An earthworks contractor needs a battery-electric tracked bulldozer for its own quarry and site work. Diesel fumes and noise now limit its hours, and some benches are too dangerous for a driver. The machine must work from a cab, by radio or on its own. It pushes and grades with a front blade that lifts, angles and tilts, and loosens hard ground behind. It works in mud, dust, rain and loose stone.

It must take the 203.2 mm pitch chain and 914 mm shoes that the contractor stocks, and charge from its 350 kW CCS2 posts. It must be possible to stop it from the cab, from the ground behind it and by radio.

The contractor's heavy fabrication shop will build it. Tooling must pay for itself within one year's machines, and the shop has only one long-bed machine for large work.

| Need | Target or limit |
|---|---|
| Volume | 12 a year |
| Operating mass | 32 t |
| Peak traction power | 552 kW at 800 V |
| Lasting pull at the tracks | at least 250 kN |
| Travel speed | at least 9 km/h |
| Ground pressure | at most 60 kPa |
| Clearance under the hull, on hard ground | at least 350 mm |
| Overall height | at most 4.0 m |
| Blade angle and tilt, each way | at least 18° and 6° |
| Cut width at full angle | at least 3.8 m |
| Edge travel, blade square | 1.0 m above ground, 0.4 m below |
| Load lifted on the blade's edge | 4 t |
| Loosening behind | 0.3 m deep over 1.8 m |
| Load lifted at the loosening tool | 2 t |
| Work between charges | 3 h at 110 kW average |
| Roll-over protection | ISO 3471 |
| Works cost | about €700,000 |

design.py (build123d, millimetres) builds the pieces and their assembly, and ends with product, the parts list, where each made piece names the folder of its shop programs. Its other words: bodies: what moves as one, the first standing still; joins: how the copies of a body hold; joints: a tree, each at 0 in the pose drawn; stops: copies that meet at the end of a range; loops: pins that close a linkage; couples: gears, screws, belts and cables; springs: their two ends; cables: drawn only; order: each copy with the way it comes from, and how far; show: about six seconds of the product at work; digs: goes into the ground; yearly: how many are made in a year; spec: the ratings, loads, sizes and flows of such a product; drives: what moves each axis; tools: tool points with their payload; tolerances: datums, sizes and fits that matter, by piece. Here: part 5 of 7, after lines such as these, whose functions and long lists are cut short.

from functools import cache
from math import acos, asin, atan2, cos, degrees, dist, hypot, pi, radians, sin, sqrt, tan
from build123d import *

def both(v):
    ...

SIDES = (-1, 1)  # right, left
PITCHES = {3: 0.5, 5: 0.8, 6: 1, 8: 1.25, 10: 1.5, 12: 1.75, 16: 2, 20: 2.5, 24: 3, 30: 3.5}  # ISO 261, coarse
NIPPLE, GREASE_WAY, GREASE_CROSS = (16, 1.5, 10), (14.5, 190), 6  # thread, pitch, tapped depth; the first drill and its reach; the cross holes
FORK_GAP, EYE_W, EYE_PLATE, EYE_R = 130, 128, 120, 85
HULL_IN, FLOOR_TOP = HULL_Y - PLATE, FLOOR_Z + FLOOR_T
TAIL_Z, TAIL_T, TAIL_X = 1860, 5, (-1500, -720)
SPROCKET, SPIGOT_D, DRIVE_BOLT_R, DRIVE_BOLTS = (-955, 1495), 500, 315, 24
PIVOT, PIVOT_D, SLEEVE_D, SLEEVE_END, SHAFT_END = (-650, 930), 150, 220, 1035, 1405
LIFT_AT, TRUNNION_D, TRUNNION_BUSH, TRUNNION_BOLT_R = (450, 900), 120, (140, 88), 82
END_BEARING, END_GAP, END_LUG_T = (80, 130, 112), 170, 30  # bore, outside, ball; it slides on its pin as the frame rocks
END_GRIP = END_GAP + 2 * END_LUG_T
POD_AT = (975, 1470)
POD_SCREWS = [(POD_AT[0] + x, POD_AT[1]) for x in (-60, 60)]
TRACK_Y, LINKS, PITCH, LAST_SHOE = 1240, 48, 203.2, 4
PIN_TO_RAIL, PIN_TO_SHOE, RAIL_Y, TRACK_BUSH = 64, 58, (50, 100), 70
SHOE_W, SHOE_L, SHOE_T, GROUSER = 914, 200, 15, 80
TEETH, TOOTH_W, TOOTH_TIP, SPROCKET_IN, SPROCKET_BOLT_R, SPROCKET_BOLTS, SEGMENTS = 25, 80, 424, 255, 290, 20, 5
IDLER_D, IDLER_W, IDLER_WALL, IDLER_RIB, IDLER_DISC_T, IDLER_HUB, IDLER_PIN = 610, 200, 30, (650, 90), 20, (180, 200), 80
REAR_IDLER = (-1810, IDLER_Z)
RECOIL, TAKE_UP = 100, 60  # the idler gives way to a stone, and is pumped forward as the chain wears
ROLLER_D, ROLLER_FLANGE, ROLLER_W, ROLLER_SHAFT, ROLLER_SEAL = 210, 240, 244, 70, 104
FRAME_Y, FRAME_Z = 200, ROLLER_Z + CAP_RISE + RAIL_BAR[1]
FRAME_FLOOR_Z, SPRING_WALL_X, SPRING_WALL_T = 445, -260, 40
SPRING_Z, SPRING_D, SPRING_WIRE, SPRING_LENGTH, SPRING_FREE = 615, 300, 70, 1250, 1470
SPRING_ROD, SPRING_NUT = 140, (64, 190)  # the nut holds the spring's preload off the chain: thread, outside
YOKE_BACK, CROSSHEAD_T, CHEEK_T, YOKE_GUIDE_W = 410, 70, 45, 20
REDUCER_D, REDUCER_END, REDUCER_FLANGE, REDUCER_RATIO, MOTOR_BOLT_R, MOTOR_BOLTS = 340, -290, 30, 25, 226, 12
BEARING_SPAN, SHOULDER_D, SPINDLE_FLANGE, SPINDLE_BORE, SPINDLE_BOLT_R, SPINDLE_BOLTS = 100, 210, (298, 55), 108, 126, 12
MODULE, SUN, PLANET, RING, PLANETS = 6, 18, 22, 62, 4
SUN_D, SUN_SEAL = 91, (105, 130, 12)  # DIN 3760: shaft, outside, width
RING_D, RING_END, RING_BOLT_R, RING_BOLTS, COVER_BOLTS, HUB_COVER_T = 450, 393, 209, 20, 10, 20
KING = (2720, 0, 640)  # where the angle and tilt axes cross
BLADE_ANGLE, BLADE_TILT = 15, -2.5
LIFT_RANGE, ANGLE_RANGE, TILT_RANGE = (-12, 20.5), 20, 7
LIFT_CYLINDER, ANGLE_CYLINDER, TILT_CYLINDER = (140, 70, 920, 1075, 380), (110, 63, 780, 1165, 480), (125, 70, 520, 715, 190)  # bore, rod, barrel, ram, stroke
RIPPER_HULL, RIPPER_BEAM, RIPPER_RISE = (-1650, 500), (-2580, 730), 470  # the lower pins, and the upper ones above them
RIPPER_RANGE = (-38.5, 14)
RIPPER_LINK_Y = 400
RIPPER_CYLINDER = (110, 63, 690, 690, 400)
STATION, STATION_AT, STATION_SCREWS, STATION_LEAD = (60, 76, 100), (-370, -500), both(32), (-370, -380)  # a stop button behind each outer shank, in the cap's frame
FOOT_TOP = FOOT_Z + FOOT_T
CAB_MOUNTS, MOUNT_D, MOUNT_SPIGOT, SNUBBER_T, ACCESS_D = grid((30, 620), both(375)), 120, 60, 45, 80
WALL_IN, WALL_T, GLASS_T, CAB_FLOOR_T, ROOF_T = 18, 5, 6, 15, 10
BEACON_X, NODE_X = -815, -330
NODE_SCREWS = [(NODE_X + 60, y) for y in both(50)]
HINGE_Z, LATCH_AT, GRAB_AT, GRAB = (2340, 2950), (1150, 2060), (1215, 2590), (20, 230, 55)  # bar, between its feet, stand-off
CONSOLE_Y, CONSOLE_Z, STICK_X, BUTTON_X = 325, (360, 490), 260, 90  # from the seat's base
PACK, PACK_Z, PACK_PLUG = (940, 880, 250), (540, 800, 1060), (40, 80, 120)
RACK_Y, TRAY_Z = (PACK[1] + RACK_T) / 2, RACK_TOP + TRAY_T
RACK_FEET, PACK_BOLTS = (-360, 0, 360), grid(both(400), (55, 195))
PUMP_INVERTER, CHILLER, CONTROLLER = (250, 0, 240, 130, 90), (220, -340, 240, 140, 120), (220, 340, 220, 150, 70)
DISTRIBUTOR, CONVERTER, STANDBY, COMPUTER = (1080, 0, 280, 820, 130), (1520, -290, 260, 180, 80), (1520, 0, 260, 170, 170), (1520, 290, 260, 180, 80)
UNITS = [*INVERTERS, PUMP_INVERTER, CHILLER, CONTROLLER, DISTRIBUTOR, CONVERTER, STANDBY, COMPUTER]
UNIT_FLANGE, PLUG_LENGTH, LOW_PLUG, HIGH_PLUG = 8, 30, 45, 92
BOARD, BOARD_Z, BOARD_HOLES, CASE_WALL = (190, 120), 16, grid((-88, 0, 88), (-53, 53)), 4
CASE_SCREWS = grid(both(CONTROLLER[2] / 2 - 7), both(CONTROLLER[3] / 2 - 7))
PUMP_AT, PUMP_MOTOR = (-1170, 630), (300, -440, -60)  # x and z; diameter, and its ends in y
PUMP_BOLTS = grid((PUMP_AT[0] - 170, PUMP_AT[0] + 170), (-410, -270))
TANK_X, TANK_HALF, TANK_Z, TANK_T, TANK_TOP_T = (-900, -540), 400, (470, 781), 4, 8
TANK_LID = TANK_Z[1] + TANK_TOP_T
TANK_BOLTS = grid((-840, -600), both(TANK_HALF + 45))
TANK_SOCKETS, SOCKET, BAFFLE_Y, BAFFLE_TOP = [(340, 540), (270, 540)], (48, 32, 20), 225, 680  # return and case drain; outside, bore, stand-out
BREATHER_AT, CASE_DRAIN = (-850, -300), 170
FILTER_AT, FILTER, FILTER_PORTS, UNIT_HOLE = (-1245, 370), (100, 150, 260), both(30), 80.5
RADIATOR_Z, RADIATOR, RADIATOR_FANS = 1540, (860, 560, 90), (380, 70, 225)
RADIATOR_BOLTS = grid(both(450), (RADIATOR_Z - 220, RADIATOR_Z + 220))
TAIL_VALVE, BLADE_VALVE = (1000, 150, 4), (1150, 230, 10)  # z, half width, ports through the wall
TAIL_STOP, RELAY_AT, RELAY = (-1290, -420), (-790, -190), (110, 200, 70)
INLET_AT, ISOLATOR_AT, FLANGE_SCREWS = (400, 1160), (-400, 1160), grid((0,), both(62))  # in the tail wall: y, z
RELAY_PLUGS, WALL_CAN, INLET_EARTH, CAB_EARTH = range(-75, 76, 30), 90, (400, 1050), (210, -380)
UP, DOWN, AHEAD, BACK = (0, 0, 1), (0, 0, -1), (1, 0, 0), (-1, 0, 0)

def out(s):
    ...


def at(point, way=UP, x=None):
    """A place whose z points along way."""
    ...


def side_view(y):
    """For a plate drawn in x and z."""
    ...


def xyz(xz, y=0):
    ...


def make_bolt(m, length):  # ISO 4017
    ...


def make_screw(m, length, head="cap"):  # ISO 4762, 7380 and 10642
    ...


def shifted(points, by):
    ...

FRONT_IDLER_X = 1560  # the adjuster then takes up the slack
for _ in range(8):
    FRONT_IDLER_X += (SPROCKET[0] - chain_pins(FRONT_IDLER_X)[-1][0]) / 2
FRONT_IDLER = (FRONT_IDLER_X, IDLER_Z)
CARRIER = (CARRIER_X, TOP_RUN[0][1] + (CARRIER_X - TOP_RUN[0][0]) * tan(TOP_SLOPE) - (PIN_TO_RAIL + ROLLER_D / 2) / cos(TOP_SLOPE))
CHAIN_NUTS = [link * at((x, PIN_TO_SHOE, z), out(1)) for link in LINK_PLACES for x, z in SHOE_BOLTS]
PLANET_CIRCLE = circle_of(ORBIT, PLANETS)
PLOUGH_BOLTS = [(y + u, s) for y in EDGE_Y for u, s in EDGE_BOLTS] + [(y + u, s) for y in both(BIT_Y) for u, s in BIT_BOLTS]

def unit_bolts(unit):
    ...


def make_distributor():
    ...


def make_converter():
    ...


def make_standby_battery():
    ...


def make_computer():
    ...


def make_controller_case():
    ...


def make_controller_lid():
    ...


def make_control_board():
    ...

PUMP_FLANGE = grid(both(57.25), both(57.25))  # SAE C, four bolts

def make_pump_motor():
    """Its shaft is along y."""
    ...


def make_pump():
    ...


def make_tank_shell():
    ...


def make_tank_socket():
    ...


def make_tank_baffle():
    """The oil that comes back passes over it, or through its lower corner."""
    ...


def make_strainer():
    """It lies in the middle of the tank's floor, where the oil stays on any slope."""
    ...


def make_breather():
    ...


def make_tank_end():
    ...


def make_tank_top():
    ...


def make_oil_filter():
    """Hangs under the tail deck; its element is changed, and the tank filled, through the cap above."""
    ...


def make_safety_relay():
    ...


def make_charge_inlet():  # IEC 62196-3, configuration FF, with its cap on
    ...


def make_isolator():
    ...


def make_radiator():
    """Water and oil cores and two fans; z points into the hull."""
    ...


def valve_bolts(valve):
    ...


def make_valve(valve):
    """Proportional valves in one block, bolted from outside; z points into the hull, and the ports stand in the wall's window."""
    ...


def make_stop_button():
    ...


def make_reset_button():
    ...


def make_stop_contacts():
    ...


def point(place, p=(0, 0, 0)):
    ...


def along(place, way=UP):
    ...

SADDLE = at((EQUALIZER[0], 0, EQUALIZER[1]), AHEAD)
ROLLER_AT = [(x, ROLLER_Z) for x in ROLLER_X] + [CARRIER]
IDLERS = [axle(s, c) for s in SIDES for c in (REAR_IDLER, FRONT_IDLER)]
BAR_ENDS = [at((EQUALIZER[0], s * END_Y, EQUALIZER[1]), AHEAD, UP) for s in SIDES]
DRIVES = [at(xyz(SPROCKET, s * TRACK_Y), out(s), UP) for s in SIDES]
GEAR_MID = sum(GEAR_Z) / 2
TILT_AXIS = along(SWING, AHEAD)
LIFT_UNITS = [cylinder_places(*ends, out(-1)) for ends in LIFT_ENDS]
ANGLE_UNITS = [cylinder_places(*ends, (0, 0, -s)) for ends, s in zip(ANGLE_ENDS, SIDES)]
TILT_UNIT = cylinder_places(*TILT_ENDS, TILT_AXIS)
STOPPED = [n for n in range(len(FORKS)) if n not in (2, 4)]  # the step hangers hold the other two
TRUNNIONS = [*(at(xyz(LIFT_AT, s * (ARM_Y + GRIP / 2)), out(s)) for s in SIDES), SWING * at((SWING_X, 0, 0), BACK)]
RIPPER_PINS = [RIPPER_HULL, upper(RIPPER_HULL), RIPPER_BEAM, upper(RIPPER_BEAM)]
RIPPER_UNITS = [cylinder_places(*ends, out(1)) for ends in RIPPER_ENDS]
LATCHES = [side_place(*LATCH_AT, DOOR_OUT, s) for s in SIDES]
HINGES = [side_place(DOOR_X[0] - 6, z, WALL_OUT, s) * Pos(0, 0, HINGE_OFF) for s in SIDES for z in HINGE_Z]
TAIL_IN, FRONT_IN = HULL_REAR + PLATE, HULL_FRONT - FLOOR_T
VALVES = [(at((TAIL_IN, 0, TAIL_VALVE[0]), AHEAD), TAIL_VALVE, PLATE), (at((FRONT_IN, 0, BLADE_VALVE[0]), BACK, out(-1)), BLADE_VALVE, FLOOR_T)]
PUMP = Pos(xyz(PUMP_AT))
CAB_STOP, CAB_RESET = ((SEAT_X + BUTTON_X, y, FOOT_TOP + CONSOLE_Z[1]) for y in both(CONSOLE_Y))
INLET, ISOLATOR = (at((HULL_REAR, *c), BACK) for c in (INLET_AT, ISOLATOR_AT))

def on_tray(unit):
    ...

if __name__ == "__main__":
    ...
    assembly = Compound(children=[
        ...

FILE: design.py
        on_tray(DISTRIBUTOR) * make_distributor(),  # Distribution box-1
        on_tray(CONVERTER) * make_converter(),  # Converter-1
        on_tray(STANDBY) * make_standby_battery(),  # Standby battery-1
        on_tray(COMPUTER) * make_computer(),  # Autonomy computer-1
        on_tray(CONTROLLER) * make_controller_case(),  # Controller case-1
        on_tray(CONTROLLER) * Pos(0, 0, BOARD_Z) * make_control_board(),  # Control board-1
        *[on_tray(CONTROLLER) * Pos(*c, BOARD_Z + 1.6) * make_screw(3, 8) for c in BOARD_HOLES],  # Board screw
        on_tray(CONTROLLER) * Pos(0, 0, CONTROLLER[4]) * make_controller_lid(),  # Controller lid-1
        *[on_tray(CONTROLLER) * Pos(*c, CONTROLLER[4] + CASE_WALL) * make_screw(5, 16) for c in CASE_SCREWS],  # Lid screw
        *[Pos(*c, TRAY_Z + UNIT_FLANGE) * make_screw(8, 16) for unit in UNITS for c in unit_bolts(unit)],  # Unit screw
        PUMP * make_pump_motor(),  # Pump motor-1
        PUMP * make_pump(),  # Piston pump-1
        *[PUMP * at((x, PUMP_MOTOR[2] + 20, z), out(1)) * make_bolt(12, 40) for x, z in PUMP_FLANGE],  # Pump bolt
        *[Pos(*c, FLOOR_TOP + 20) * make_bolt(12, 35) for c in PUMP_BOLTS],  # Foot bolt
        make_tank_shell(),  # Tank shell-1
        *[Pos(sum(TANK_X) / 2, s * TANK_HALF, 0) * Rot(0, 0, 90 - 90 * s) * make_tank_end() for s in SIDES],  # Tank end
        make_tank_top(),  # Tank top-1
        side_view(BAFFLE_Y) * make_tank_baffle(),  # Tank baffle-1
        *[at((TANK_X[0], *c), AHEAD) * make_tank_socket() for c in TANK_SOCKETS],  # Tank socket
        make_strainer(),  # Suction strainer-1
        Pos(*BREATHER_AT, TANK_LID) * make_breather(),  # Tank breather-1
        *[Pos(*c, FLOOR_TOP + TANK_T) * make_bolt(12, 20) for c in TANK_BOLTS],  # Tank bolt
        Pos(*FILTER_AT, TAIL_Z) * make_oil_filter(),  # Oil filter-1
        Pos(*RELAY_AT, TAIL_Z) * make_safety_relay(),  # Safety relay-1
        INLET * make_charge_inlet(),  # Charge inlet-1
        ISOLATOR * make_isolator(),  # Battery isolator-1
        *[Pos(*c, TAIL_Z + TAIL_T) * make_screw(8, 16) for unit in (FILTER_AT, RELAY_AT) for c in shifted(FLANGE_SCREWS, unit)],  # Tail screw
        *[place * Pos(*c, 8) * make_screw(8, 25) for place in (INLET, ISOLATOR) for c in FLANGE_SCREWS],  # Flange screw
        *[place * make_screw(8, 16) for place in (at((TAIL_IN, *INLET_EARTH), AHEAD), Pos(*CAB_EARTH, FOOT_TOP))],  # Earth screw
        at((TAIL_IN, 0, RADIATOR_Z), AHEAD) * make_radiator(),  # Radiator-1
        *[at((TAIL_IN + 8, *c), AHEAD) * make_bolt(12, 30) for c in RADIATOR_BOLTS],  # Radiator bolt
        VALVES[0][0] * make_valve(TAIL_VALVE),  # Tail valve-1
        VALVES[1][0] * make_valve(BLADE_VALVE),  # Blade valve-1
        *[place * at((*c, -wall), DOWN) * make_bolt(12, 45) for place, valve, wall in VALVES for c in valve_bolts(valve)],  # Valve bolt
        *[Pos(c) * make_stop_button() for c in ((*TAIL_STOP, TAIL_Z + TAIL_T), CAB_STOP)],  # Stop button
        Pos(CAB_RESET) * make_reset_button(),  # Reset button-1
        Pos(*TAIL_STOP, TAIL_Z) * make_stop_contacts(),  # Stop contacts-1
    ])


# ---------------------------------------------------------------- pieces
STEEL, WEAR, ALLOY, CASE_STEEL, BRONZE = "structural steel S355", "wear steel 450 HB", "alloy steel 42CrMo4", "case-hardening steel 16MnCr5", "phosphor bronze"
DARK, BLACK, WHITE, GREY = "#1b1c1f paint", "#0e0f11 paint", "white paint", "#c4c6ca paint"
NAMES = ("right", "left")
WORKING_BAR, RELIEF_BAR = 250, 280


def made(material, finish, *names):
    return {name: {"folder": name.lower().replace(" ", "_"), "material": material, "finish": finish} for name in names}


def standard(size, *names):
    return {name: {"bought": size} for name in names}


def bought(what, kg, finish, material="steel", threads=()):
    return {"bought": what, "grams": round(kg * 1000), "finish": finish, "material": material, **({"threads": list(threads)} if threads else {})}


def thread(m, depth, *places, male=False, pitch=None):
    return [{"male": male, "d": m, "pitch": pitch or PITCHES[m], "from": point(place), "to": point(place, (0, 0, -depth))} for place in places]


def cylinder(name, sizes, barrel_kg, rod_kg):
    what = f"hydraulic cylinder {sizes[0]}/{sizes[1]} x {sizes[4]}, {RELIEF_BAR} bar, with load-holding valve and CAN stroke sensor"
    return {f"{name} barrel": bought(what, barrel_kg, BLACK), f"{name} rod": bought(what, rod_kg, "chrome")}


MOTOR = "traction motor 800 V, 276 kW and 1100 N m peak, 6000 rpm, water-cooled, with resolver and spring-applied brake"
REDUCER = f"planetary reducer {REDUCER_RATIO}:1, 27 kN m"
HUB_BEARING, LATCH, HINGE = "tapered roller bearing 32036 X", "quarter-turn door latch with cam, friction spring and a handle on each side", "weld-on door hinge 22 x 100 with a stop at 90 degrees"
HUB_SEAL = "metal face seal 220 x 239.5 x 32 with two toric rings 12.7"
STOP = "emergency stop button 22 mm, twist release, 2 NC"
ROLLER, IDLER = f"track roller {ROLLER_D}, single flange, oil-filled behind metal face seals, with shaft and collars", f"track idler {IDLER_D}, oil-filled behind metal face seals, with hollow axle"
END_JOINT = f"sealed spherical plain bearing {END_BEARING[0]} x {END_BEARING[1]} x {EYE_PLATE}, hardened steel, greased through its pin"
STUD = thread(16, 18, Pos(), male=True, pitch=1.5)
HUNG = thread(8, 16, *(Pos(*c, 0) for c in FLANGE_SCREWS))
PIECES = {
    **made(STEEL, DARK, "Hull floor", "Hull side", "Tail wall", "Saddle wall", "Firewall", "Doubler", "Deck rail", "Deck sill", "Nose guard", "Lift boss", "Post", "Post lug", "Step hanger", "Step rib", "Belly guard", "Deck", "Tail deck",
           "Tail beam", "Cross tube", "Service cover", "Step post", "Step rail", "End lug", "Hook rib", "Lower post rib", "Upper post rib",
           "Fascia", "Hull lug", "Rack side", "Rear tray", "Front tray", "Tank shell", "Tank end", "Tank top", "Tank baffle", "Tank socket",
           "Frame side", "Frame rail", "Frame floor", "Frame top", "Frame end", "Spring wall", "Yoke guide", "Pivot boss", "Pivot collar", "Trunnion flange", "Shaft cap", "Guide hanger", "Chain guide", "Carrier post", "Panel post", "Idler arm",
           "Panel backing", "Idler spacer", "Yoke cheek", "Crosshead", "Housing foot", "Housing tube", "Housing head", "Seal collar", "Hub barrel", "Hub flange", "Hub cover",
           "Arm plate", "Arm top", "Arm bottom", "Arm boss", "Cross beam", "Beam cap", "King post", "Lower tongue", "Upper tongue", "Angle lug", "Swing plate", "Swing rib", "Swing lug", "Tilt lug", "Tilt packer",
           "Blade back", "Blade rib", "Blade shelf", "Horn gusset", "Blade end", "Edge gusset", "Blade channel", "Tilt boss", "Claw block", "Claw",
           "Ripper link", "Tool bar", "Bar cap", "Bar lug", "Pocket plate", "Pocket block", "Cap seat"),
    **{name: made(STEEL, DARK, "Pin cap")["Pin cap"] for name in ("Link cap", "Idler cap", "End cap", "Ripper pin cap")},
    **{name: made(STEEL, DARK, "Pin stop")["Pin stop"] for name in ("Link stop", "Idler stop", "End pin stop", "Ripper stop")},
    **made(STEEL, BLACK, "Tub floor", "Tub side", "Tub back", "Tub nose", "Mount rib", "Hoop post", "Hoop beam", "Hoop knee", "Hoop corner"),
    **made(STEEL, BLACK, "Cab floor", "Pillar", "Roof plate", "Front wall", "Rear wall", "Right wall", "Left wall", "Right door", "Left door", "Fin base", "Fin spine", "Fin side"),
    **made(STEEL, WHITE, "Side panel", "Blade top", "Heel plate", "Cap flange", "Cap shell", "Cap lid"),
    **made(STEEL, GREY, "Upper tread", "Lower tread"),
    **made(STEEL, "steel", "Carrier retainer", "Cage plate", "Cage web", "Pin ring", "Seal carrier", "Bearing shim", "Claw shim"),
    **{name: made(STEEL, "steel", "Idler shim")["Idler shim"] for name in ("Idler shim", "End shim")},
    **{name: made(STEEL, "steel", "Link shim")["Link shim"] for name in ("Link shim", "Ripper shim")},
    **made(WEAR, DARK, "Blade face", "Cutting edge", "End bit", "Shank", "Top hook"),
    **made(ALLOY, "steel", "Pivot shaft", "Spindle", "Cup spacer", "Planet carrier", "Planet pin"),
    **made(ALLOY, "blackened steel", "Link pin", "Idler pin", "Ripper pin", "Shank pin", "End pin"),
    **made(ALLOY, DARK, "Sprocket segment", "Ring gear", "Trunnion", "Equalizer bar"),
    **made(CASE_STEEL, "steel", "Sun shaft", "Planet gear"),
    **made(BRONZE, "bronze", "Link bush", "Trunnion bush", "Pivot bush", "Thrust washer"),
    **made("ASA", "white plastic", "Nose cover", "Ramp cover", "Rear shroud"),
    **made("ASA", "black plastic", "Front shroud", "Right shroud", "Left shroud", "Roof cap"),
    **made("aluminium 5052-H32", WHITE, "Right cheek", "Left cheek"),
    **made("aluminium 6061-T6", "aluminium", "Cover spacer"),
    **made("FR4", "green", "Control board"),
    # All bolts are of class 10.9, socket screws of 12.9, and go in with threadlocker, which also seals those in roof and tank.
    **standard("ISO4017 M24x100", "Adjuster bolt"), **standard("ISO4017 M24x80", "Claw bolt"), **standard("ISO4017 M24x70", "Housing bolt"), **standard("ISO4017 M24x50", "Arm bolt"),
    **standard("ISO4017 M20x90", "Sprocket bolt"), **standard("ISO4017 M20x80", "Roller bolt"), **standard("ISO4017 M20x60", "Deck bolt", "Pivot set screw"), **standard("ISO4017 M20x50", "Shaft bolt"), **standard("ISO4017 M20x45", "Shoe bolt"),
    **standard("ISO4017 M20x40", "Panel bolt", "Guide bolt", "Idler bolt", "End bolt", "Link bolt", "Ripper bolt"), **standard("ISO4032 M20", "Plough nut"),
    **standard("ISO4017 M16x55", "Pocket bolt"), **standard("ISO4017 M16x50", "Cage bolt"), **standard("ISO4017 M16x35", "Trunnion bolt"), **standard("ISO4017 M16x30", "Guard bolt"),
    **standard("ISO4017 M12x45", "Valve bolt"), **standard("ISO4017 M12x40", "Pack bolt", "Rack bolt", "Pump bolt"), **standard("ISO4017 M12x35", "Foot bolt"), **standard("ISO4017 M12x30", "Radiator bolt"),
    **standard("ISO4017 M12x25", "Tail bolt", "Fascia bolt", "Floor bolt", "Tray bolt", "Service bolt", "Nose bolt"), **standard("ISO4017 M12x20", "Tank bolt"),
    **standard("ISO4017 M10x25", "Fin bolt"), **standard("ISO4017 M10x20", "Cap bolt", "Roof bolt"), **standard("ISO4017 M8x20", "Sensor bolt"),
    **standard("ISO4762 M20x90", "Spindle screw"), **standard("ISO4762 M16x90", "Ring screw"), **standard("ISO4762 M16x70", "Motor screw"), **standard("ISO4762 M8x35", "Station screw"),
    **standard("ISO4762 M8x25", "Flange screw"), **standard("ISO4762 M8x16", "Unit screw", "Tail screw", "Earth screw"), **standard("ISO4762 M5x16", "Lid screw"), **standard("ISO4762 M3x8", "Board screw"),
    **standard("ISO10642 M12x40", "Hub screw", "Retainer screw"), "Cage dowel": bought("parallel pin ISO 8734 20 x 50, hardened", 0.123, "steel"),
    **{name: bought("parallel pin ISO 8734 16 x 60, hardened", 0.095, "steel") for name in ("Spacer dowel", "Ring dowel", "Spindle dowel")},
    **standard("ISO7380 M10x45", "Cover screw"), **standard("ISO7380 M10x25", "Node screw"), **standard("ISO7380 M10x20", "Pocket screw", "Roof screw"), **standard("ISO7380 M8x10", "Cap screw"), **standard("ISO7380 M8x16", "Radar screw", "Shroud screw"),
    **{f"{name} nipple": bought("grease nipple M16x1.5, DIN 71412 A, straight", 0.018, "zinc steel", threads=thread(NIPPLE[0], 7, Pos(), male=True, pitch=NIPPLE[1])) for name in ("Hull", "End", "Trunnion", "Link", "Ripper")},
    "Oil plug": bought("screw plug DIN908 M20x1.5, steel, hexagon socket 10, with copper sealing ring", 0.04, "zinc steel", threads=thread(20, 12.5, Pos(), male=True, pitch=1.5)),
    "Plough bolt": bought("plough bolt M20 x 70 with square neck, class 12.9", 0.2, "blackened steel", threads=thread(20, 45, Pos(0, 0, -25), male=True)),
    "Cab bolt": bought("hexagon bolt M30 x 180, class 10.9, zinc flake", 1.2, "zinc steel", threads=thread(30, 66, Pos(0, 0, -114), male=True)),
    "Shoe": bought(f"single-grouser track shoe {SHOE_W} for {PITCH} mm pitch, rolled boron steel, hardened", 36, "#34373a paint"),
    "Roller": bought(ROLLER, 60, DARK), "Roller shaft": bought(ROLLER, 25, DARK), "Idler": bought(IDLER, 205, DARK), "Idler axle": bought(IDLER, 10, DARK),
    "End bearing outer ring": bought(END_JOINT, 4.3, "blackened steel"), "End bearing inner ring": bought(END_JOINT, 2.4, "steel"),
    "Track chain": bought(f"sealed and lubricated track chain, {PITCH} mm pitch, {LINKS} links, with shoe nuts", 820, "#2c2e31 paint", threads=thread(20, PIN_TO_SHOE - 26, *CHAIN_NUTS)),

    "Track adjuster": bought("grease track adjuster with spring guide, 450 kN", 190, DARK, threads=thread(24, 50, Pos(0, 0, FRONT_IDLER_X - YOKE_BACK - SPRING_WALL_X)) + thread(SPRING_NUT[0], SPRING_NUT[0] + 6, Pos(0, 0, -SPRING_WALL_T), male=True, pitch=6)),
    "Spring nut": bought("collar nut M64, self-locking", 5.5, DARK, threads=thread(SPRING_NUT[0], SPRING_NUT[0], Pos(), pitch=6)),
    "Recoil spring": bought(f"recoil spring, wire {SPRING_WIRE}, outside {SPRING_D}, free length {SPRING_FREE}, 14 active coils, 304 kN as fitted", 338, DARK, "spring steel"),
    "Hub bearing inner ring": bought(HUB_BEARING, 9.5, "steel"), "Hub bearing outer ring": bought(HUB_BEARING, 4.6, "steel"),
    "Face seal ring": bought(HUB_SEAL, 0.55, "steel", "cast iron"), "Face seal toric": bought(HUB_SEAL, 0.12, "black rubber", "rubber NBR"),
    "Sun seal": bought(f"shaft seal DIN 3760 A {SUN_SEAL[0]} x {SUN_SEAL[1]} x {SUN_SEAL[2]}", 0.1, "black rubber", "rubber NBR"),
    "Needle bearing": bought("needle roller bearing RNA 6913, 72 x 90 x 45", 0.58, "steel"),
    "Reducer case": bought(REDUCER, 200, DARK), "Reducer output": bought(REDUCER, 13, "steel"), "Reducer input": bought(REDUCER, 12, "steel"),
    "Traction motor stator": bought(MOTOR, 135, "aluminium", "aluminium"), "Traction motor rotor": bought(MOTOR, 85, "steel"),
    **cylinder("Lift", LIFT_CYLINDER, 85, 52), **cylinder("Angle", ANGLE_CYLINDER, 52, 42), **cylinder("Tilt", TILT_CYLINDER, 52, 38), **cylinder("Ripper", RIPPER_CYLINDER, 47, 34),
    "Ripper tip": bought("forged ripper tip for a 75 mm shank", 11, DARK), "Tip pin": bought("spring pin ISO 8752 20 x 95", 0.15, "blackened steel", "spring steel"),
    "Battery pack": bought("lithium NCA battery pack 800 V 69 kWh with cold plate, contactors, fuse, thermistors and protection", 460, "aluminium", "aluminium",
                           thread(12, 24, *(at((x, s * PACK[1] / 2, z), out(s)) for x, z in PACK_BOLTS for s in SIDES))),
    "Traction inverter": bought("traction inverter 800 V 400 A, water-cooled, with safe torque off", 14, "aluminium", "aluminium"),
    "Pump inverter": bought("inverter 800 V 120 A, water-cooled, with safe torque off", 5, "aluminium", "aluminium"),
    "Battery chiller": bought("battery chiller 800 V 5 kW with water-cooled condenser and coolant pump", 9, "aluminium", "aluminium"),
    "Distribution box": bought("high-voltage distribution box 800 V 800 A with fuses, contactors, precharge, insulation monitor and service disconnect", 32, "aluminium", "aluminium"),
    "Converter": bought("DC-DC converter 800 V to 24 V 4 kW", 7, "aluminium", "aluminium"),
    "Standby battery": bought("AGM battery 24 V 40 Ah with three fused outputs", 20, "black plastic", "PP"),
    "Autonomy computer": bought("rugged vehicle computer 24 V 150 W with inertial sensor", 4, "black anodised aluminium", "aluminium"),
    "Controller case": bought("die-cast enclosure 220 x 150 x 74, IP67, with eight sockets", 1.3, "aluminium", "aluminium",
                              thread(5, 14, *(Pos(*c, CONTROLLER[4]) for c in CASE_SCREWS)) + thread(3, 9, *(Pos(*c, BOARD_Z) for c in BOARD_HOLES))),
    "Controller lid": bought("lid with gasket for the die-cast enclosure 220 x 150", 0.35, "aluminium", "aluminium"),
    "Pump motor": bought("pump motor 800 V 70 kW, water-cooled, SAE C flange, with resolver", 105, "aluminium", "aluminium", thread(12, 26, *(at((x, PUMP_MOTOR[2], z), out(1)) for x, z in PUMP_FLANGE))),
    "Piston pump": bought("axial piston pump 75 cm3, 190 L/min, 350 bar, SAE C", 38, BLACK, "cast iron"),
    "Oil filter": bought("in-line return filter 250 L/min, serviced and filled from the top", 6, "aluminium", "aluminium", HUNG),
    "Suction strainer": bought("suction strainer 200 L/min on a weld-in elbow pipe, bore 50", 3.5, "zinc steel"),
    "Tank breather": bought("tank breather M20 x 1.5, 0.35 bar", 0.15, "black plastic", "PA6", thread(20, 10, Pos(), male=True, pitch=1.5)),
    "Charge inlet": bought("CCS2 DC charge inlet 1000 V 500 A with cap, plug lock, temperature sensors and ISO 15118 controller, CAN", 2.4, "black plastic", "PA6"),
    "Battery isolator": bought("lockable isolator switch 24 V 10 A, IP67, for the battery contactors' coils", 0.6, "red plastic", "PA6"),
    "Safety relay": bought("two-channel monitored safety relay 24 V 16 A, force-guided contacts, manual reset, PL e, in an IP67 case", 1.4, "yellow plastic", "aluminium", HUNG),
    "Stop station": bought("emergency stop station, twist release, 2 NC, IP67", 0.6, "red plastic", "aluminium", thread(8, 14, *(at((0, s * STATION[1] / 2, z), out(s)) for z in STATION_SCREWS for s in SIDES))),
    "Reset button": bought("push button 22 mm, 1 NO", 0.03, "blue plastic", "PA6", thread(22, 13, Pos(), male=True, pitch=1.5)),
    "Sensor hub": bought("bulkhead CAN distributor 24 V, six M12 sockets, IP69K, M20 stud", 0.35, "black plastic", "PA6", thread(20, 35, Pos(), male=True, pitch=1.5)),
    "Radiator": bought("radiator 860 x 560 with oil cooler, header tank, two fans 24 V 400 W and coolant pump", 42, BLACK, "aluminium"),
    "Tail valve": bought("proportional valve block 24 V for ripper and brakes, with relief valve", 26, "zinc steel", threads=thread(12, 30, *(at((*c, 0), DOWN) for c in valve_bolts(TAIL_VALVE)))),
    "Blade valve": bought("proportional valve block 24 V for lift, angle and tilt", 42, "zinc steel", threads=thread(12, 30, *(at((*c, 0), DOWN) for c in valve_bolts(BLADE_VALVE)))),
    "Stop button": bought(STOP, 0.03, "red plastic", "PA6", thread(22, 13, Pos(), male=True, pitch=1.5)),
    "Stop contacts": bought(STOP, 0.03, "grey plastic", "PA6", thread(22, 10, Pos(), pitch=1.5)),
    "Side radar": bought("obstacle radar and camera head 24 V 12 W", 4, BLACK, "aluminium", thread(8, 16, *(Pos(x - POD_AT[0], 0, 0) for x, _ in POD_SCREWS))),
    "Blade sensor": bought("inertial sensor 24 V, CAN", 0.7, BLACK, "aluminium"),
    "Cable gland": bought("cable gland M20 x 1.5, IP68, for 6 to 12 mm", 0.02, "black plastic", "PA6", thread(20, 15, Pos(), male=True, pitch=1.5)),
    "Stud camera": bought("wide-angle camera 24 V 3 W, M16 stud", 0.1, "black plastic", "aluminium", STUD),
    "Work lamp": bought("LED work lamp 24 V 40 W on its bracket", 0.9, BLACK, "aluminium"),
    "Nose lamp": bought("LED position lamp 24 V 3 W, M16 stud", 0.1, "clear", "PC", STUD),
    "Beacon": bought("amber LED beacon 24 V 10 W, M16 stud", 0.4, "#ff9a1a plastic", "PC", STUD),
    "Satellite antenna": bought("combined GNSS and remote-control antenna, M16 stud", 0.5, "black plastic", "ASA", thread(16, 30, Pos(), male=True, pitch=1.5)),
    "Roof node": bought("roof node 24 V with GNSS receiver, camera switch, lamp outputs and remote-control receiver, CAN, whose two stop channels open on lost signal; with transmitter: two sticks, two rockers, stop and reset", 1.6, "black plastic", "aluminium", thread(10, 16, *(Pos(x - NODE_X, y, 0) for x, y in NODE_SCREWS))),
    "Cab mount": bought(f"rubber cab mount {MOUNT_D} on a steel sleeve for M30, lower half", 1.7, "black rubber", "steel"),
    "Cab snubber": bought(f"rubber cab mount {MOUNT_D}, upper half with its snubbing washer 20 thick", 2, "black rubber", "steel"),
    "Floor plug": bought(f"rubber blanking plug for a hole of {ACCESS_D}", 0.07, "black rubber", "rubber EPDM"),
    "Nose pad": bought("rubber buffer 40 x 32 with M8 stud", 0.05, "black rubber", "rubber EPDM", thread(8, 8, Pos(), male=True)),
    **{name: bought(f"curved laminated safety glass {GLASS_T} mm, {name.lower()}", kg, "#20282c glass", "glass")
       for name, kg in (("Windscreen", 21), ("Rear window", 9), ("Right window", 5), ("Left window", 5), ("Right door glass", 13), ("Left door glass", 13))},
    **{f"{name.title()} door seal": bought("door seal, EPDM foam tape 3 mm, squeezed to 2", 0.1, "black rubber", "rubber EPDM") for name in NAMES},
    "Door hinge post": bought(HINGE, 0.25, BLACK), "Door hinge leaf": bought(HINGE, 0.2, BLACK),
    "Grab handle": bought(f"weld-on grab handle {GRAB[0]} x {GRAB[1]}", 0.7, BLACK),
    "Door latch body": bought(LATCH, 0.1, BLACK), "Door latch handle": bought(LATCH, 0.3, BLACK), "Door latch cam": bought(LATCH, 0.1, "zinc steel"),
    **{f"{name} wiper": bought("parallel-arm wiper with a 660 mm blade", 0.9, BLACK, threads=thread(20, 25, Pos(), male=True, pitch=1.5)) for name in ("Front", "Right", "Left")},
    "Wiper motor": bought("wiper motor 24 V 50 W", 1.5, BLACK, threads=thread(20, 24, at((0, 0, 0), DOWN), pitch=1.5)),
    "Seat": bought("air-sprung seat with armrest consoles", 62, "#1c1c1e fabric", "steel", thread(22, 16, *(Pos(BUTTON_X, y, CONSOLE_Z[1]) for y in both(CONSOLE_Y)), pitch=1.5)),
    "Joystick": bought("two-axis joystick 24 V, CAN", 0.7, "black plastic", "PA6"),
    "Display": bought("touch screen 24 V 30 W on its stand", 6, "black plastic", "aluminium"),
    "Air conditioner": bought("cab air conditioner 800 V 3 kW", 34, "dark grey plastic", "aluminium"),
}


# ---------------------------------------------------------------- bodies and joints
def copies(name, *numbers):
    return [f"{name}-{n}" for n in numbers or (1,)]


def upto(name, count):
    return copies(name, *range(1, count + 1))


def batch(k, **counts):
    """The k-th set of each kind, counted from 0: batch(1, Shoe=48) are the left shoes."""
    return [f"{name.replace('_', ' ')}-{k * count + n + 1}" for name, count in counts.items() for n in range(count)]


def hinge(name, on, moves, where, axis, limits=None, **more):
    return {"name": name, "type": "hinge", "on": on, "moves": moves, "at": where, "axis": axis, **({"range": limits} if limits else {}), **more}


def joined(how, first, *others):
    return [[first, other, how] for other in others]


def fork(n):
    """What makes the n-th link joint."""
    return batch(n, Link_pin=1, Link_nipple=1, Link_shim=1, Link_cap=1, Link_bolt=1)


def ripper_fork(n):
    return batch(n, Ripper_pin=1, Ripper_nipple=1, Ripper_shim=1, Ripper_pin_cap=1, Ripper_bolt=1)


def idler_fork(n):
    return batch(n, Idler_pin=1, Idler_shim=1, Idler_cap=1, Idler_bolt=1)


def end_fork(n):
    return batch(n, End_pin=1, End_nipple=1, End_shim=1, End_cap=1, End_bolt=1)


def link_stops(*forks):
    return copies("Link stop", *(STOPPED.index(n) + 1 for n in forks))


def seal_half(n):
    return batch(n, Face_seal_toric=1, Face_seal_ring=1)


ROLLS = len(ROLLER_AT)
BODIES = {"hull": ["Hull floor-1"], "equalizer": ["Equalizer bar-1", *upto("End bearing outer ring", 2), "Link bush-1"]}
JOINTS = [hinge("equalizer", "hull", "equalizer", point(SADDLE), AHEAD, both(3.6))]
JOINS, LOOPS, COUPLES, SPRINGS, STOPS = [], [], [], [], []

for k, (s, side) in enumerate(zip(SIDES, NAMES)):
    frame, slider, yoke, sprocket, chain = f"{side} frame", f"{side} end ball", f"{side} yoke", f"{side} track", f"Track chain-{k + 1}"
    inner, outer = batch(k, Frame_side=2)
    BODIES[frame] = batch(k, Frame_side=2, Frame_rail=2, Frame_floor=1, Frame_top=1, Frame_end=1, Spring_wall=1, Yoke_guide=2, End_lug=2, End_pin_stop=1, Pivot_boss=1, Pivot_collar=1, Pivot_bush=2, Guide_hanger=4, Chain_guide=4, Guide_bolt=8, Carrier_post=2, Panel_post=3,
                          Idler_arm=1, Arm_bolt=7, Panel_backing=1, Side_panel=1, Panel_bolt=3, Roller_shaft=ROLLS, Roller_bolt=4 * ROLLS, Idler_spacer=2, Recoil_spring=1)
    BODIES[frame] += end_fork(k) + idler_fork(2 * k) + batch(2 * k, Idler_axle=1, Idler_stop=1)
    BODIES[slider] = [f"End bearing inner ring-{k + 1}"]
    BODIES[yoke] = batch(k, Yoke_cheek=2, Crosshead=1, Track_adjuster=1, Adjuster_bolt=1, Spring_nut=1) + idler_fork(2 * k + 1) + batch(2 * k + 1, Idler_axle=1, Idler_stop=1)
    JOINTS += [{"name": f"{side} rock", "type": "turn-slide", "on": "hull", "moves": frame, "at": xyz(PIVOT, s * TRACK_Y), "axis": out(-1)},
               {"name": f"{side} recoil", "type": "slide", "on": frame, "moves": yoke, "at": xyz(FRONT_IDLER, s * TRACK_Y), "axis": BACK, "range": [0, RECOIL]}]
    ball = point(BAR_ENDS[k])
    JOINTS.append({"name": slider, "type": "slide", "on": frame, "moves": slider, "at": ball, "axis": AHEAD})
    LOOPS.append({"between": [slider, "equalizer"], "type": "ball", "at": ball, "axis": AHEAD})
    STOPS += [{"joint": f"{side} recoil", "at": 0, "between": batch(k, Spring_nut=1, Spring_wall=1)}, {"joint": f"{side} recoil", "at": RECOIL, "between": [f"Idler pin-{2 * k + 2}", outer]}]
    SPRINGS.append({"copy": f"Recoil spring-{k + 1}", "from": [frame, (SPRING_WALL_X, s * TRACK_Y, SPRING_Z)], "to": [yoke, (SPRING_WALL_X + SPRING_LENGTH, s * TRACK_Y, SPRING_Z)]})
    JOINS += joined("weld", inner, *batch(k, Frame_floor=1, Frame_top=1, Frame_end=1, Spring_wall=1, End_lug=2, Pivot_boss=1), *batch(2 * k, Frame_rail=1, Yoke_guide=1, Idler_spacer=1))
    JOINS += joined("weld", outer, *batch(k, Frame_floor=1, Frame_top=1, Frame_end=1, Spring_wall=1, Pivot_collar=1, Panel_post=3), *batch(2 * k + 1, Frame_rail=1, Yoke_guide=1, Idler_spacer=1))
    JOINS += joined("weld", f"Frame rail-{2 * k + 2}", *batch(k, Guide_hanger=4))
    JOINS += joined("weld", *batch(k, Frame_top=1, Carrier_post=2)) + joined("weld", *batch(k, Crosshead=1, Yoke_cheek=2)) + joined("press", *batch(k, Pivot_boss=1, Pivot_bush=2))
    JOINS += joined("weld", *batch(k, Pivot_boss=1, Pivot_collar=1))
    JOINS += [[lug, stop, "weld"] for lug, stop in zip((f"End lug-{2 * k + 2}", f"Idler spacer-{2 * k + 2}", f"Yoke cheek-{2 * k + 2}"), batch(k, End_pin_stop=1, Idler_stop=2))]
    for n, c in enumerate(ROLLER_AT):
        name, index = f"{side} roller {n + 1}", ROLLS * k + n
        BODIES[name] = batch(index, Roller=1)
        JOINTS.append(hinge(name, frame, name, xyz(c, s * TRACK_Y), out(1)))
    for n, (end, on, c) in enumerate((("rear", frame, REAR_IDLER), ("front", yoke, FRONT_IDLER))):
        name, index = f"{side} {end} idler", 2 * k + n
        BODIES[name] = batch(index, Idler=1)
        JOINTS.append(hinge(name, on, name, xyz(c, s * TRACK_Y), out(1)))
        COUPLES.append({"follows": name, "drive": sprocket, "between": [BODIES[name][0], f"Sprocket segment-{SEGMENTS * (k + 1)}"], "belt": chain})

    centre = xyz(SPROCKET, s * TRACK_Y)
    BODIES[sprocket] = batch(k, Hub_barrel=1, Hub_flange=1, Cup_spacer=1, Spacer_dowel=3, Hub_bearing_outer_ring=2, Seal_carrier=1, Sprocket_segment=SEGMENTS, Sprocket_bolt=SPROCKET_BOLTS) + seal_half(2 * k + 1)
    BODIES[sprocket] += batch(k, Ring_gear=1, Ring_dowel=2, Ring_screw=RING_BOLTS, Hub_cover=1, Hub_screw=COVER_BOLTS, Oil_plug=2)
    BODIES[f"{side} sun"], BODIES[f"{side} rotor"] = batch(k, Sun_shaft=1, Reducer_output=1), batch(k, Traction_motor_rotor=1, Reducer_input=1)
    JOINTS += [hinge(name, "hull", name, centre, out(1)) for name in (sprocket, f"{side} sun", f"{side} rotor")]
    for n, c in enumerate(PLANET_CIRCLE):
        name, index = f"{side} planet {n + 1}", PLANETS * k + n
        BODIES[name] = batch(index, Planet_gear=1, Needle_bearing=3)
        JOINTS.append(hinge(name, "hull", name, point(DRIVES[k], (*c, GEAR_MID)), out(1)))
        JOINS += joined("press", *BODIES[name])
        COUPLES.append({"follows": name, "drive": sprocket, "ratio": RING / PLANET, "between": [BODIES[name][0], f"Ring gear-{k + 1}"]})
    COUPLES += [{"follows": f"{side} sun", "drive": f"{side} planet 1", "ratio": -PLANET / SUN, "between": [f"Sun shaft-{k + 1}", f"Planet gear-{PLANETS * k + 1}"]},
                {"follows": f"{side} rotor", "drive": f"{side} sun", "ratio": REDUCER_RATIO, "between": batch(k, Reducer_input=1, Reducer_output=1), "unit": True}]
    JOINS += joined("weld", *batch(k, Housing_tube=1, Housing_foot=1, Housing_head=1)) + joined("weld", *batch(k, Hub_barrel=1, Hub_flange=1))
    JOINS += joined("press", *batch(k, Hub_barrel=1, Cup_spacer=1, Spacer_dowel=3, Hub_bearing_outer_ring=2, Seal_carrier=1)) + joined("press", *batch(k, Hub_flange=1, Ring_dowel=2))
    JOINS += joined("press", *batch(k, Housing_head=1, Spindle_dowel=SPINDLE_BOLTS))
    JOINS += joined("press", *seal_half(2 * k), f"Seal collar-{k + 1}") + joined("press", *seal_half(2 * k + 1), f"Seal carrier-{k + 1}")  # the torics grip by their squeeze
    JOINS += joined("press", *batch(k, Spindle=1, Hub_bearing_inner_ring=2, Sun_seal=1, Seal_collar=1))
    JOINS += joined("weld", *batch(k, Cage_plate=1, Planet_carrier=1, Cage_web=PLANETS)) + joined("press", *batch(k, Cage_plate=1, Planet_pin=PLANETS))
    JOINS += [[web, dowel, "press"] for web, dowel in zip(batch(k, Cage_web=PLANETS), batch(k, Cage_dowel=PLANETS))]

    JOINS += joined("weld", f"Hull side-{k + 1}", "Hull floor-1", "Tail wall-1", "Tail beam-1", "Firewall-1", *upto("Saddle wall", 2), "Cross tube-1", *batch(k, Doubler=1, Deck_rail=1, Lift_boss=1, Post=1))
    JOINS += joined("weld", "Cross tube-1", f"Doubler-{k + 1}") + joined("press", "Cross tube-1", f"Pivot shaft-{k + 1}")
    JOINS += joined("weld", f"Hull lug-{3 * k + 3}", *batch(2 * k, Ripper_stop=2)) + joined("weld", f"Bar lug-{3 * k + 3}", *batch(2 * k + 1, Ripper_stop=2))
    JOINS += joined("weld", f"Arm plate-{2 * k + 2}", *link_stops(1 + 2 * k)) + joined("weld", f"Angle lug-{2 * k + 2}", *link_stops(5 + 2 * k))
    JOINS += joined("weld", *batch(k, Step_post=1, Step_rail=1, Upper_tread=1)) + joined("weld", *batch(k, Step_rail=1, Lower_tread=1))
    JOINS += joined("weld", *batch(k, Post=1, Post_lug=2, Step_hanger=1)) + joined("weld", *batch(k, Step_hanger=1, Step_rib=3, Upper_tread=1, Lower_tread=1, Step_post=1, Step_rail=1), f"Post lug-{2 * k + 2}")
    JOINS += joined("press", *batch(k, Lift_boss=1, Trunnion_bush=1)) + joined("press", "Equalizer bar-1", f"End bearing outer ring-{k + 1}")
    for plate, lug in zip(batch(k, Arm_plate=2), batch(k, Angle_lug=2)):
        JOINS += joined("weld", plate, "Cross beam-1", *batch(k, Arm_top=1, Arm_bottom=1, Arm_boss=1, Angle_lug=2))

    Side = side.title()
    door, latch = f"{side} door", f"{side} latch"
    BODIES[door] = [f"{Side} door-1", f"{Side} door glass-1", f"{Side} wiper-1", f"Wiper motor-{k + 2}", *batch(k, Door_hinge_leaf=2, Door_latch_body=1, Grab_handle=1)]
    BODIES[latch] = batch(k, Door_latch_handle=1, Door_latch_cam=1)
    JOINTS += [hinge(door, "hull", door, point(HINGES[2 * k]), (0, 0, s), [0, 90], after={latch: 90}, holds_by=[f"Door latch cam-{k + 1}", f"{Side} wall-1"]),
               hinge(latch, door, latch, point(LATCHES[k]), along(LATCHES[k], (0, 0, -s)), [0, 90], holds_by=batch(k, Door_latch_handle=1, Door_latch_body=1))]
    STOPS += [{"joint": door, "at": 0, "between": [f"{Side} door-1", f"{Side} door seal-1"]}, {"joint": door, "at": 90, "between": batch(2 * k, Door_hinge_leaf=1, Door_hinge_post=1)}]
    JOINS += joined("weld", f"{Side} door-1", *batch(k, Door_hinge_leaf=2, Grab_handle=1)) + joined("glue", f"{Side} door-1", f"{Side} door glass-1")
    JOINS += joined("weld", f"{Side} door-1", f"Door latch body-{k + 1}")
    JOINS += joined("weld", f"{Side} wall-1", "Cab floor-1", "Roof plate-1", *batch(k, Door_hinge_post=2)) + joined("glue", f"{Side} wall-1", f"{Side} window-1", f"{Side} cheek-1", f"{Side} door seal-1")
    JOINS += joined("press", "Seat-1", f"Joystick-{k + 1}")
    JOINS += joined("weld", *batch(k, Hoop_post=1, Hoop_knee=2, Hoop_corner=2), "Hoop beam-1", "Cab floor-1", "Roof plate-1") + joined("weld", "Hoop beam-1", *batch(k, Hoop_corner=2))
    JOINS += joined("weld", *batch(k, Tub_side=1, Hoop_knee=2, Mount_rib=1), "Tub back-1", "Tub nose-1")

BODIES["C-frame"] = batch(0, Arm_plate=4, Arm_top=2, Arm_bottom=2, Arm_boss=2, Cross_beam=1, Beam_cap=2, King_post=1, Lower_tongue=1, Upper_tongue=1, Angle_lug=4, Trunnion=2, Trunnion_flange=2, Trunnion_bolt=8, Trunnion_nipple=2)
BODIES["C-frame"] += [*copies("Link bush", 2, 3), *fork(1), *fork(3), *fork(5), *fork(7), *link_stops(1, 3, 5, 7)]
BODIES["angling frame"] = batch(0, Swing_plate=1, Swing_rib=2, Swing_lug=2, Tilt_lug=2, Tilt_packer=1) + batch(2, Trunnion=1, Trunnion_flange=1, Trunnion_bolt=4, Trunnion_nipple=1) + [c for n in (6, 8, 9, 10, 11) for c in fork(n) + link_stops(n)]
BODIES["blade"] = batch(0, Blade_face=1, Blade_back=1, Blade_rib=4, Blade_shelf=2, Horn_gusset=2, Blade_end=2, Heel_plate=2, Edge_gusset=6, Blade_top=1, Blade_channel=1, Tilt_boss=1, Claw_block=2, Claw=2, Claw_bolt=8, Cutting_edge=3,
                        Claw_shim=2, Top_hook=1, Hook_rib=2, Lower_post_rib=1, Upper_post_rib=1, End_bit=2, Plough_bolt=len(PLOUGH_BOLTS), Plough_nut=len(PLOUGH_BOLTS), Blade_sensor=1, Sensor_bolt=2) + ["Post-3", *batch(2, Post_lug=2), *batch(1, Trunnion_bush=2), *fork(12), *link_stops(12)]
BODIES["ripper"] = batch(0, Tool_bar=1, Bar_cap=2, Bar_lug=6, Pocket_plate=6, Pocket_block=6, Pocket_bolt=36, Pocket_screw=30, Cap_screw=9, Cap_seat=3, Shank=3, Shank_pin=3, Ripper_tip=3, Tip_pin=3, Cap_flange=3, Cap_shell=3, Cap_lid=3, Cap_bolt=12, Stop_station=2, Station_screw=4)
BODIES["ripper"] += [c for n in (2, 3, 6, 7) for c in ripper_fork(n) + batch(n, Ripper_stop=1)] + [c for n in (8, 9, 10) for c in batch(n, Ripper_shim=1, Ripper_pin_cap=1, Ripper_bolt=1)]
JOINTS += [hinge("lift", "hull", "C-frame", xyz(LIFT_AT), out(-1), LIFT_RANGE),
           hinge("angle", "C-frame", "angling frame", KING, UP, [a - BLADE_ANGLE for a in both(ANGLE_RANGE)]),
           hinge("tilt", "angling frame", "blade", KING, TILT_AXIS, [a - BLADE_TILT for a in both(TILT_RANGE)])]
for n, name in enumerate(("right lower link", "right upper link", "left lower link", "left upper link")):
    BODIES[name] = [f"Ripper link-{n + 1}", *copies("Link bush", 2 * n + 4, 2 * n + 5)]
    JOINS += joined("press", *BODIES[name])
    y = SIDES[n // 2] * RIPPER_LINK_Y
    JOINTS.append(hinge(name if n else "ripper", "hull", name, xyz(RIPPER_PINS[n % 2], y), out(1), None if n else RIPPER_RANGE))
    if n:
        LOOPS.append({"between": [name, "ripper"], "at": xyz(RIPPER_PINS[2 + n % 2], y), "axis": out(1)})
JOINTS.append(hinge("tool bar", "right lower link", "ripper", xyz(RIPPER_BEAM, -RIPPER_LINK_Y), out(1)))
RAMS = [("tilt", "Tilt", 0, TILT_UNIT, "angling frame", "blade")]
RAMS += [(f"{side} {kind.lower()}", kind, k, units[k], base, end) for kind, units, base, end in
         (("Lift", LIFT_UNITS, "C-frame", "hull"), ("Angle", ANGLE_UNITS, "C-frame", "angling frame"), ("Ripper", RIPPER_UNITS, "hull", "ripper")) for k, side in enumerate(NAMES)]
for name, kind, k, (barrel, ram), base, end in RAMS:
    BODIES[f"{name} barrel"], BODIES[f"{name} rod"] = [f"{kind} barrel-{k + 1}"], [f"{kind} rod-{k + 1}"]
    JOINTS += [hinge(f"{name} barrel", base, f"{name} barrel", point(barrel), along(barrel)),
               {"name": f"{name} stroke", "type": "slide", "on": f"{name} barrel", "moves": f"{name} rod", "at": point(ram), "axis": along(ram, AHEAD)}]
    LOOPS.append({"between": [f"{name} rod", end], "at": point(ram), "axis": along(ram)})

JOINS += joined("weld", "Tail wall-1", "Hull floor-1", "Tail beam-1", *upto("Hull lug", 6)) + joined("press", "Equalizer bar-1", "Link bush-1")
JOINS += joined("weld", "Cross beam-1", *upto("Beam cap", 2), "King post-1", "Lower tongue-1") + joined("weld", "King post-1", "Upper tongue-1")
JOINS += joined("press", "Lower tongue-1", "Link bush-2") + joined("press", "Upper tongue-1", "Link bush-3")
JOINS += joined("weld", *batch(0, Swing_plate=1, Swing_rib=2, Swing_lug=2, Tilt_lug=1, Tilt_packer=1)) + joined("weld", "Tilt packer-1", "Tilt lug-2")
JOINS += joined("weld", *batch(0, Blade_face=1, Blade_rib=4, Blade_shelf=2, Blade_end=2, Edge_gusset=6, Blade_top=1))
JOINS += joined("weld", *batch(0, Blade_back=1, Blade_rib=4, Blade_shelf=2, Horn_gusset=2, Blade_end=2, Edge_gusset=6, Blade_top=1, Blade_channel=1, Tilt_boss=1), "Post-3")
JOINS += joined("weld", *batch(0, Blade_channel=1, Tilt_boss=1, Claw_block=2)) + joined("weld", "Post-3", *batch(2, Post_lug=2)) + joined("press", "Tilt boss-1", *batch(1, Trunnion_bush=2))
JOINS += [j for plate in ("Blade face-1", "Blade back-1") for j in joined("weld", plate, *batch(0, Hook_rib=2, Lower_post_rib=1, Upper_post_rib=1))]
JOINS += [j for rib in copies("Blade rib", 3, 4) for j in joined("weld", rib, "Lower post rib-1", "Upper post rib-1")] + joined("weld", "Top hook-1", "Blade back-1", "Blade channel-1")
JOINS += [[*batch(k, Blade_end=1, Heel_plate=1), "weld"] for k in range(2)]
JOINS += joined("weld", *batch(0, Tool_bar=1, Bar_cap=2, Bar_lug=6, Pocket_plate=6))
for n in range(3):
    JOINS += joined("weld", *batch(n, Trunnion=1, Trunnion_flange=1))
    JOINS += [j for plate in batch(n, Pocket_plate=2) for j in joined("weld", plate, *batch(n, Cap_seat=1, Pocket_block=2))]
    JOINS += joined("weld", *batch(n, Cap_shell=1, Cap_flange=1, Cap_lid=1)) + joined("press", *batch(n, Shank=1, Tip_pin=1))
JOINS += joined("weld", *batch(0, Tank_shell=1, Tank_end=2, Tank_top=1, Tank_baffle=1, Tank_socket=2, Suction_strainer=1)) + joined("weld", *batch(0, Tank_top=1, Tank_end=2))
JOINS += joined("weld", "Saddle wall-2", *link_stops(0)) + joined("weld", "Swing rib-2", *link_stops(6, 8, 10)) + joined("weld", "Swing lug-2", *link_stops(9))
JOINS += joined("weld", "Tilt lug-1", *link_stops(11)) + joined("weld", "Post lug-5", *link_stops(12)) + joined("weld", *batch(0, Deck=1, Deck_sill=2))
JOINS += [j for floor in ("Tub floor-1", "Cab floor-1") for j in joined("weld", floor, *batch(0, Tub_side=2, Tub_back=1, Tub_nose=1, Hoop_knee=4, Mount_rib=2))]
JOINS += joined("weld", *batch(0, Cab_floor=1, Pillar=4, Front_wall=1, Rear_wall=1)) + joined("press", *batch(0, Cab_floor=1, Floor_plug=4))
JOINS += joined("weld", *batch(0, Roof_plate=1, Pillar=4, Hoop_beam=1, Front_wall=1, Rear_wall=1)) + joined("weld", *batch(0, Fin_base=1, Fin_spine=1, Fin_side=2))
JOINS += joined("glue", "Front wall-1", "Windscreen-1") + joined("glue", "Rear wall-1", "Rear window-1")

# The cylinders: the least that they give over their range at the working pressure; the peaks are at the relief valve's. The tracks: 700 and 1050 N m through 86:1, less 4%.
AXES = [*({"joint": f"{side} track", "by": batch(k, Traction_motor_stator=1, Traction_motor_rotor=1), "rated": 58000, "peak": 87000, "speed": 390, "brake": True} for k, side in enumerate(NAMES)),
        *({"joint": kind.lower(), "by": [f"{kind} barrel-1", f"{kind} rod-1"], "rated": rated, "peak": round(rated * RELIEF_BAR / WORKING_BAR, -3), "speed": speed, "brake": True}
          for kind, rated, speed in (("Lift", 270000, 7.5), ("Angle", 250000, 8), ("Tilt", 140000, 5), ("Ripper", 106000, 15)))]

# ---------------------------------------------------------------- order of assembly
def put(what, way=UP, travel=400):
    return [{"put": what if isinstance(what, list) else [what], "from": way, "travel": travel}]


def each(what, way=UP, travel=400):
    return [step for copy in what for step in put(copy, way, travel)]


def led(what, *path):
    return [{"put": what if isinstance(what, list) else [what], "path": path}]


def aside(name, steps, way=UP, travel=400):
    return [{"group": name, "steps": steps}, *put(f"@{name}", way, travel)]


def scaled(way, length):
    return tuple(length * v for v in way)


def against(way):
    return scaled(way, -1)


def pin_steps(names, place, length, beside=None):
    """A pin and its nipple from the head's side, then shim, cap and bolt from the other; in a narrow place the pin is brought from beside."""
    way = along(place)
    return (led(names[0], scaled(way, length + 30), beside) if beside else put(names[0], way, length + 5)) + each(names[1:-3], way, 10) + each(names[-3:-1], against(way), 15) + put(names[-1], against(way), 42)


def trunnion_steps(n):
    way = along(TRUNNIONS[n])
    return aside(f"trunnion {n + 1}", each(batch(n, Trunnion=1, Trunnion_flange=1, Trunnion_nipple=1), way, 40), way, 290)


def hull_steps():
    steps = put("Hull floor-1") + put("Tail wall-1") + put("Tail beam-1", AHEAD) + put(["Firewall-1", "Cross tube-1"]) + put(upto("Saddle wall", 2)) + put(link_stops(0), AHEAD, 20)
    for k, s in enumerate(SIDES):
        steps += put(f"Hull side-{k + 1}", out(s), 600) + put(batch(k, Doubler=1, Deck_rail=1, Lift_boss=1, Post=1), out(s), 600) + each(batch(k, Post_lug=2, Step_hanger=1), out(s))
        steps += put(batch(k, Step_rib=3), out(s), 900) + put(batch(k, Upper_tread=1, Lower_tread=1), out(s), 1000) + each(batch(k, Step_post=1, Step_rail=1), out(s), 1000)
        steps += put(f"Trunnion bush-{k + 1}", out(s), 100) + put(f"Hull nipple-{k + 1}", out(s), 10)
    steps += put(upto("Hull lug", 6), BACK)
    for k, s in enumerate(SIDES):
        steps += put(batch(2 * k, Ripper_stop=2), out(s), 20) + put(f"Pivot shaft-{k + 1}", out(s))
    return steps + put(upto("Pivot set screw", 2), BACK, 65)


def rear_bay_steps():
    tank = each(["Tank shell-1", "Tank baffle-1"]) + put([*upto("Tank socket", 2), "Suction strainer-1"], AHEAD) + put("Tank top-1") + put("Tank end-1", out(-1)) + put("Tank end-2", out(1)) + put("Tank breather-1", UP, 20)
    pump = put("Pump motor-1") + put("Piston pump-1", out(1)) + led(copies("Pump bolt", 1, 2), (0, 42, 0), (-300, 0, 0)) + led(copies("Pump bolt", 3, 4), (0, 42, 0), (300, 0, 0))
    return [{"group": "oil tank", "steps": tank}, *led("@oil tank", (-245, 0, 0), (0, 0, 1500)), *put(copies("Tank bolt", 1, 2), UP, 25), *led(copies("Tank bolt", 3, 4), (0, 0, 25), (-200, 0, 0), (0, 0, 1400)),
            {"group": "pump unit", "steps": pump}, *led("@pump unit", (72, 0, 0), (0, 0, 1500)), *led(copies("Foot bolt", 1, 2), (0, 0, 450), (70, 0, 0), (0, 0, 1000)), *put(copies("Foot bolt", 3, 4), UP, 40),
            *led("Tail valve-1", (240, 0, 0), (0, 0, 1100)), *put(batch(0, Valve_bolt=4), BACK, 50), *put("Radiator-1", UP, 700), *put(upto("Radiator bolt", 4), AHEAD, 35),
            *put(batch(0, Cable_gland=2, Charge_inlet=1, Battery_isolator=1) + ["Sensor hub-2"], BACK, 100), *put(upto("Flange screw", 4), BACK, 30), *led("Earth screw-1", (250, 0, 0), (0, 0, 1000)),
            *put("Sensor hub-1", AHEAD, 40), *led("Blade valve-1", (-13, 0, 0), (0, 0, 700)), *put(batch(1, Valve_bolt=4), AHEAD, 50)]


def bay_steps(k):
    packs = range(3 * k, 3 * k + 3)
    right, left = ([c for n in packs for c in batch(2 * n + (side != k), Pack_bolt=4)] for side in range(2))
    steps = put(f"Rack side-{2 * k + 1}") + put(batch(k, Battery_pack=3), out(1)) + put(right, out(-1), 45) + put(f"Rack side-{2 * k + 2}", out(1)) + put(left, out(1), 45)
    steps += put(("Rear tray-1", "Front tray-1")[k]) + put(batch(k, Tray_bolt=6), UP, 30)
    if k:
        steps += put(batch(0, Distribution_box=1, Converter=1, Standby_battery=1, Autonomy_computer=1)) + put(upto("Unit screw", 36)[20:], UP, 20)
    else:
        controller = each(["Controller case-1", "Control board-1"]) + put(upto("Board screw", 6), UP, 70) + put("Controller lid-1") + put(upto("Lid screw", 4), UP, 20)
        steps += put(batch(0, Traction_inverter=2, Pump_inverter=1, Battery_chiller=1)) + aside("controller", controller) + put(upto("Unit screw", 20), UP, 20)
    return aside(f"battery stack {k + 1}", steps, UP, 1300) + put(batch(k, Rack_bolt=6), DOWN, 45)


def frame_steps(k):
    s, side = SIDES[k], NAMES[k]
    o, i = out(s), out(-s)
    steps = put(f"Frame side-{2 * k + 1}") + put(batch(k, Frame_floor=1) + batch(2 * k, Frame_rail=1, Yoke_guide=1), o) + put(batch(k, Frame_end=1, Spring_wall=1), o) + put(batch(k, Frame_top=1), o)
    steps += put(f"Frame side-{2 * k + 2}", o) + put(batch(2 * k + 1, Frame_rail=1), DOWN) + put(batch(2 * k + 1, Yoke_guide=1), AHEAD, 800) + put(batch(k, Idler_spacer=2), BACK)
    steps += put(batch(k, Pivot_boss=1, Guide_hanger=4, Panel_post=3), o, 450) + put(batch(k, End_lug=2) + batch(2 * k, Pivot_bush=1), i) + each([f"Pivot collar-{k + 1}", f"Pivot bush-{2 * k + 2}"], o) + put(batch(k, Carrier_post=2))
    yoke = put(f"Crosshead-{k + 1}") + put(f"Yoke cheek-{2 * k + 1}", i) + put(f"Yoke cheek-{2 * k + 2}", o) + put(f"Idler stop-{2 * k + 2}", AHEAD)
    steps += put(f"End pin stop-{k + 1}", AHEAD, 20) + put(f"Idler stop-{2 * k + 1}", BACK)
    steps += each(batch(k, Recoil_spring=1, Track_adjuster=1), AHEAD, 2150) + led(f"Spring nut-{k + 1}", (-72, 0, 0), (0, 0, -400))  # while a jack holds the spring in
    steps += aside(f"{side} yoke", yoke, AHEAD, 700) + put(f"Adjuster bolt-{k + 1}", AHEAD, 600)
    for n, way in ((2 * k, BACK), (2 * k + 1, AHEAD)):
        steps += put(batch(n, Idler=1, Idler_axle=1), way, 700) + pin_steps(idler_fork(n), IDLERS[n], 2 * FRAME_Y)
    for n in range(ROLLS * k, ROLLS * (k + 1)):
        way = UP if ROLLER_AT[n % ROLLS] is CARRIER else DOWN
        steps += put(batch(n, Roller=1, Roller_shaft=1), way) + put(batch(n, Roller_bolt=4), way, 150)
    steps = aside(f"{side} track frame", steps + put(batch(k, Chain_guide=4), o, 30) + put(batch(k, Guide_bolt=8), o, 45), o, 800)
    pin, nipple, shim, cap, bolt = end_fork(k)
    for copy, way in ((pin, END_GRIP + 20), (nipple, 30), (shim, -15), (cap, -15), (bolt, -42)):  # from below
        steps += led(copy, (way, 0, 0), (0, 0, -400))
    return steps + each([f"Hull nipple-{k + 3}", f"Shaft cap-{k + 1}"], o) + put(batch(k, Shaft_bolt=3), o, 100) + put(f"Idler arm-{k + 1}", o) + put(batch(k, Arm_bolt=7), o, 55)
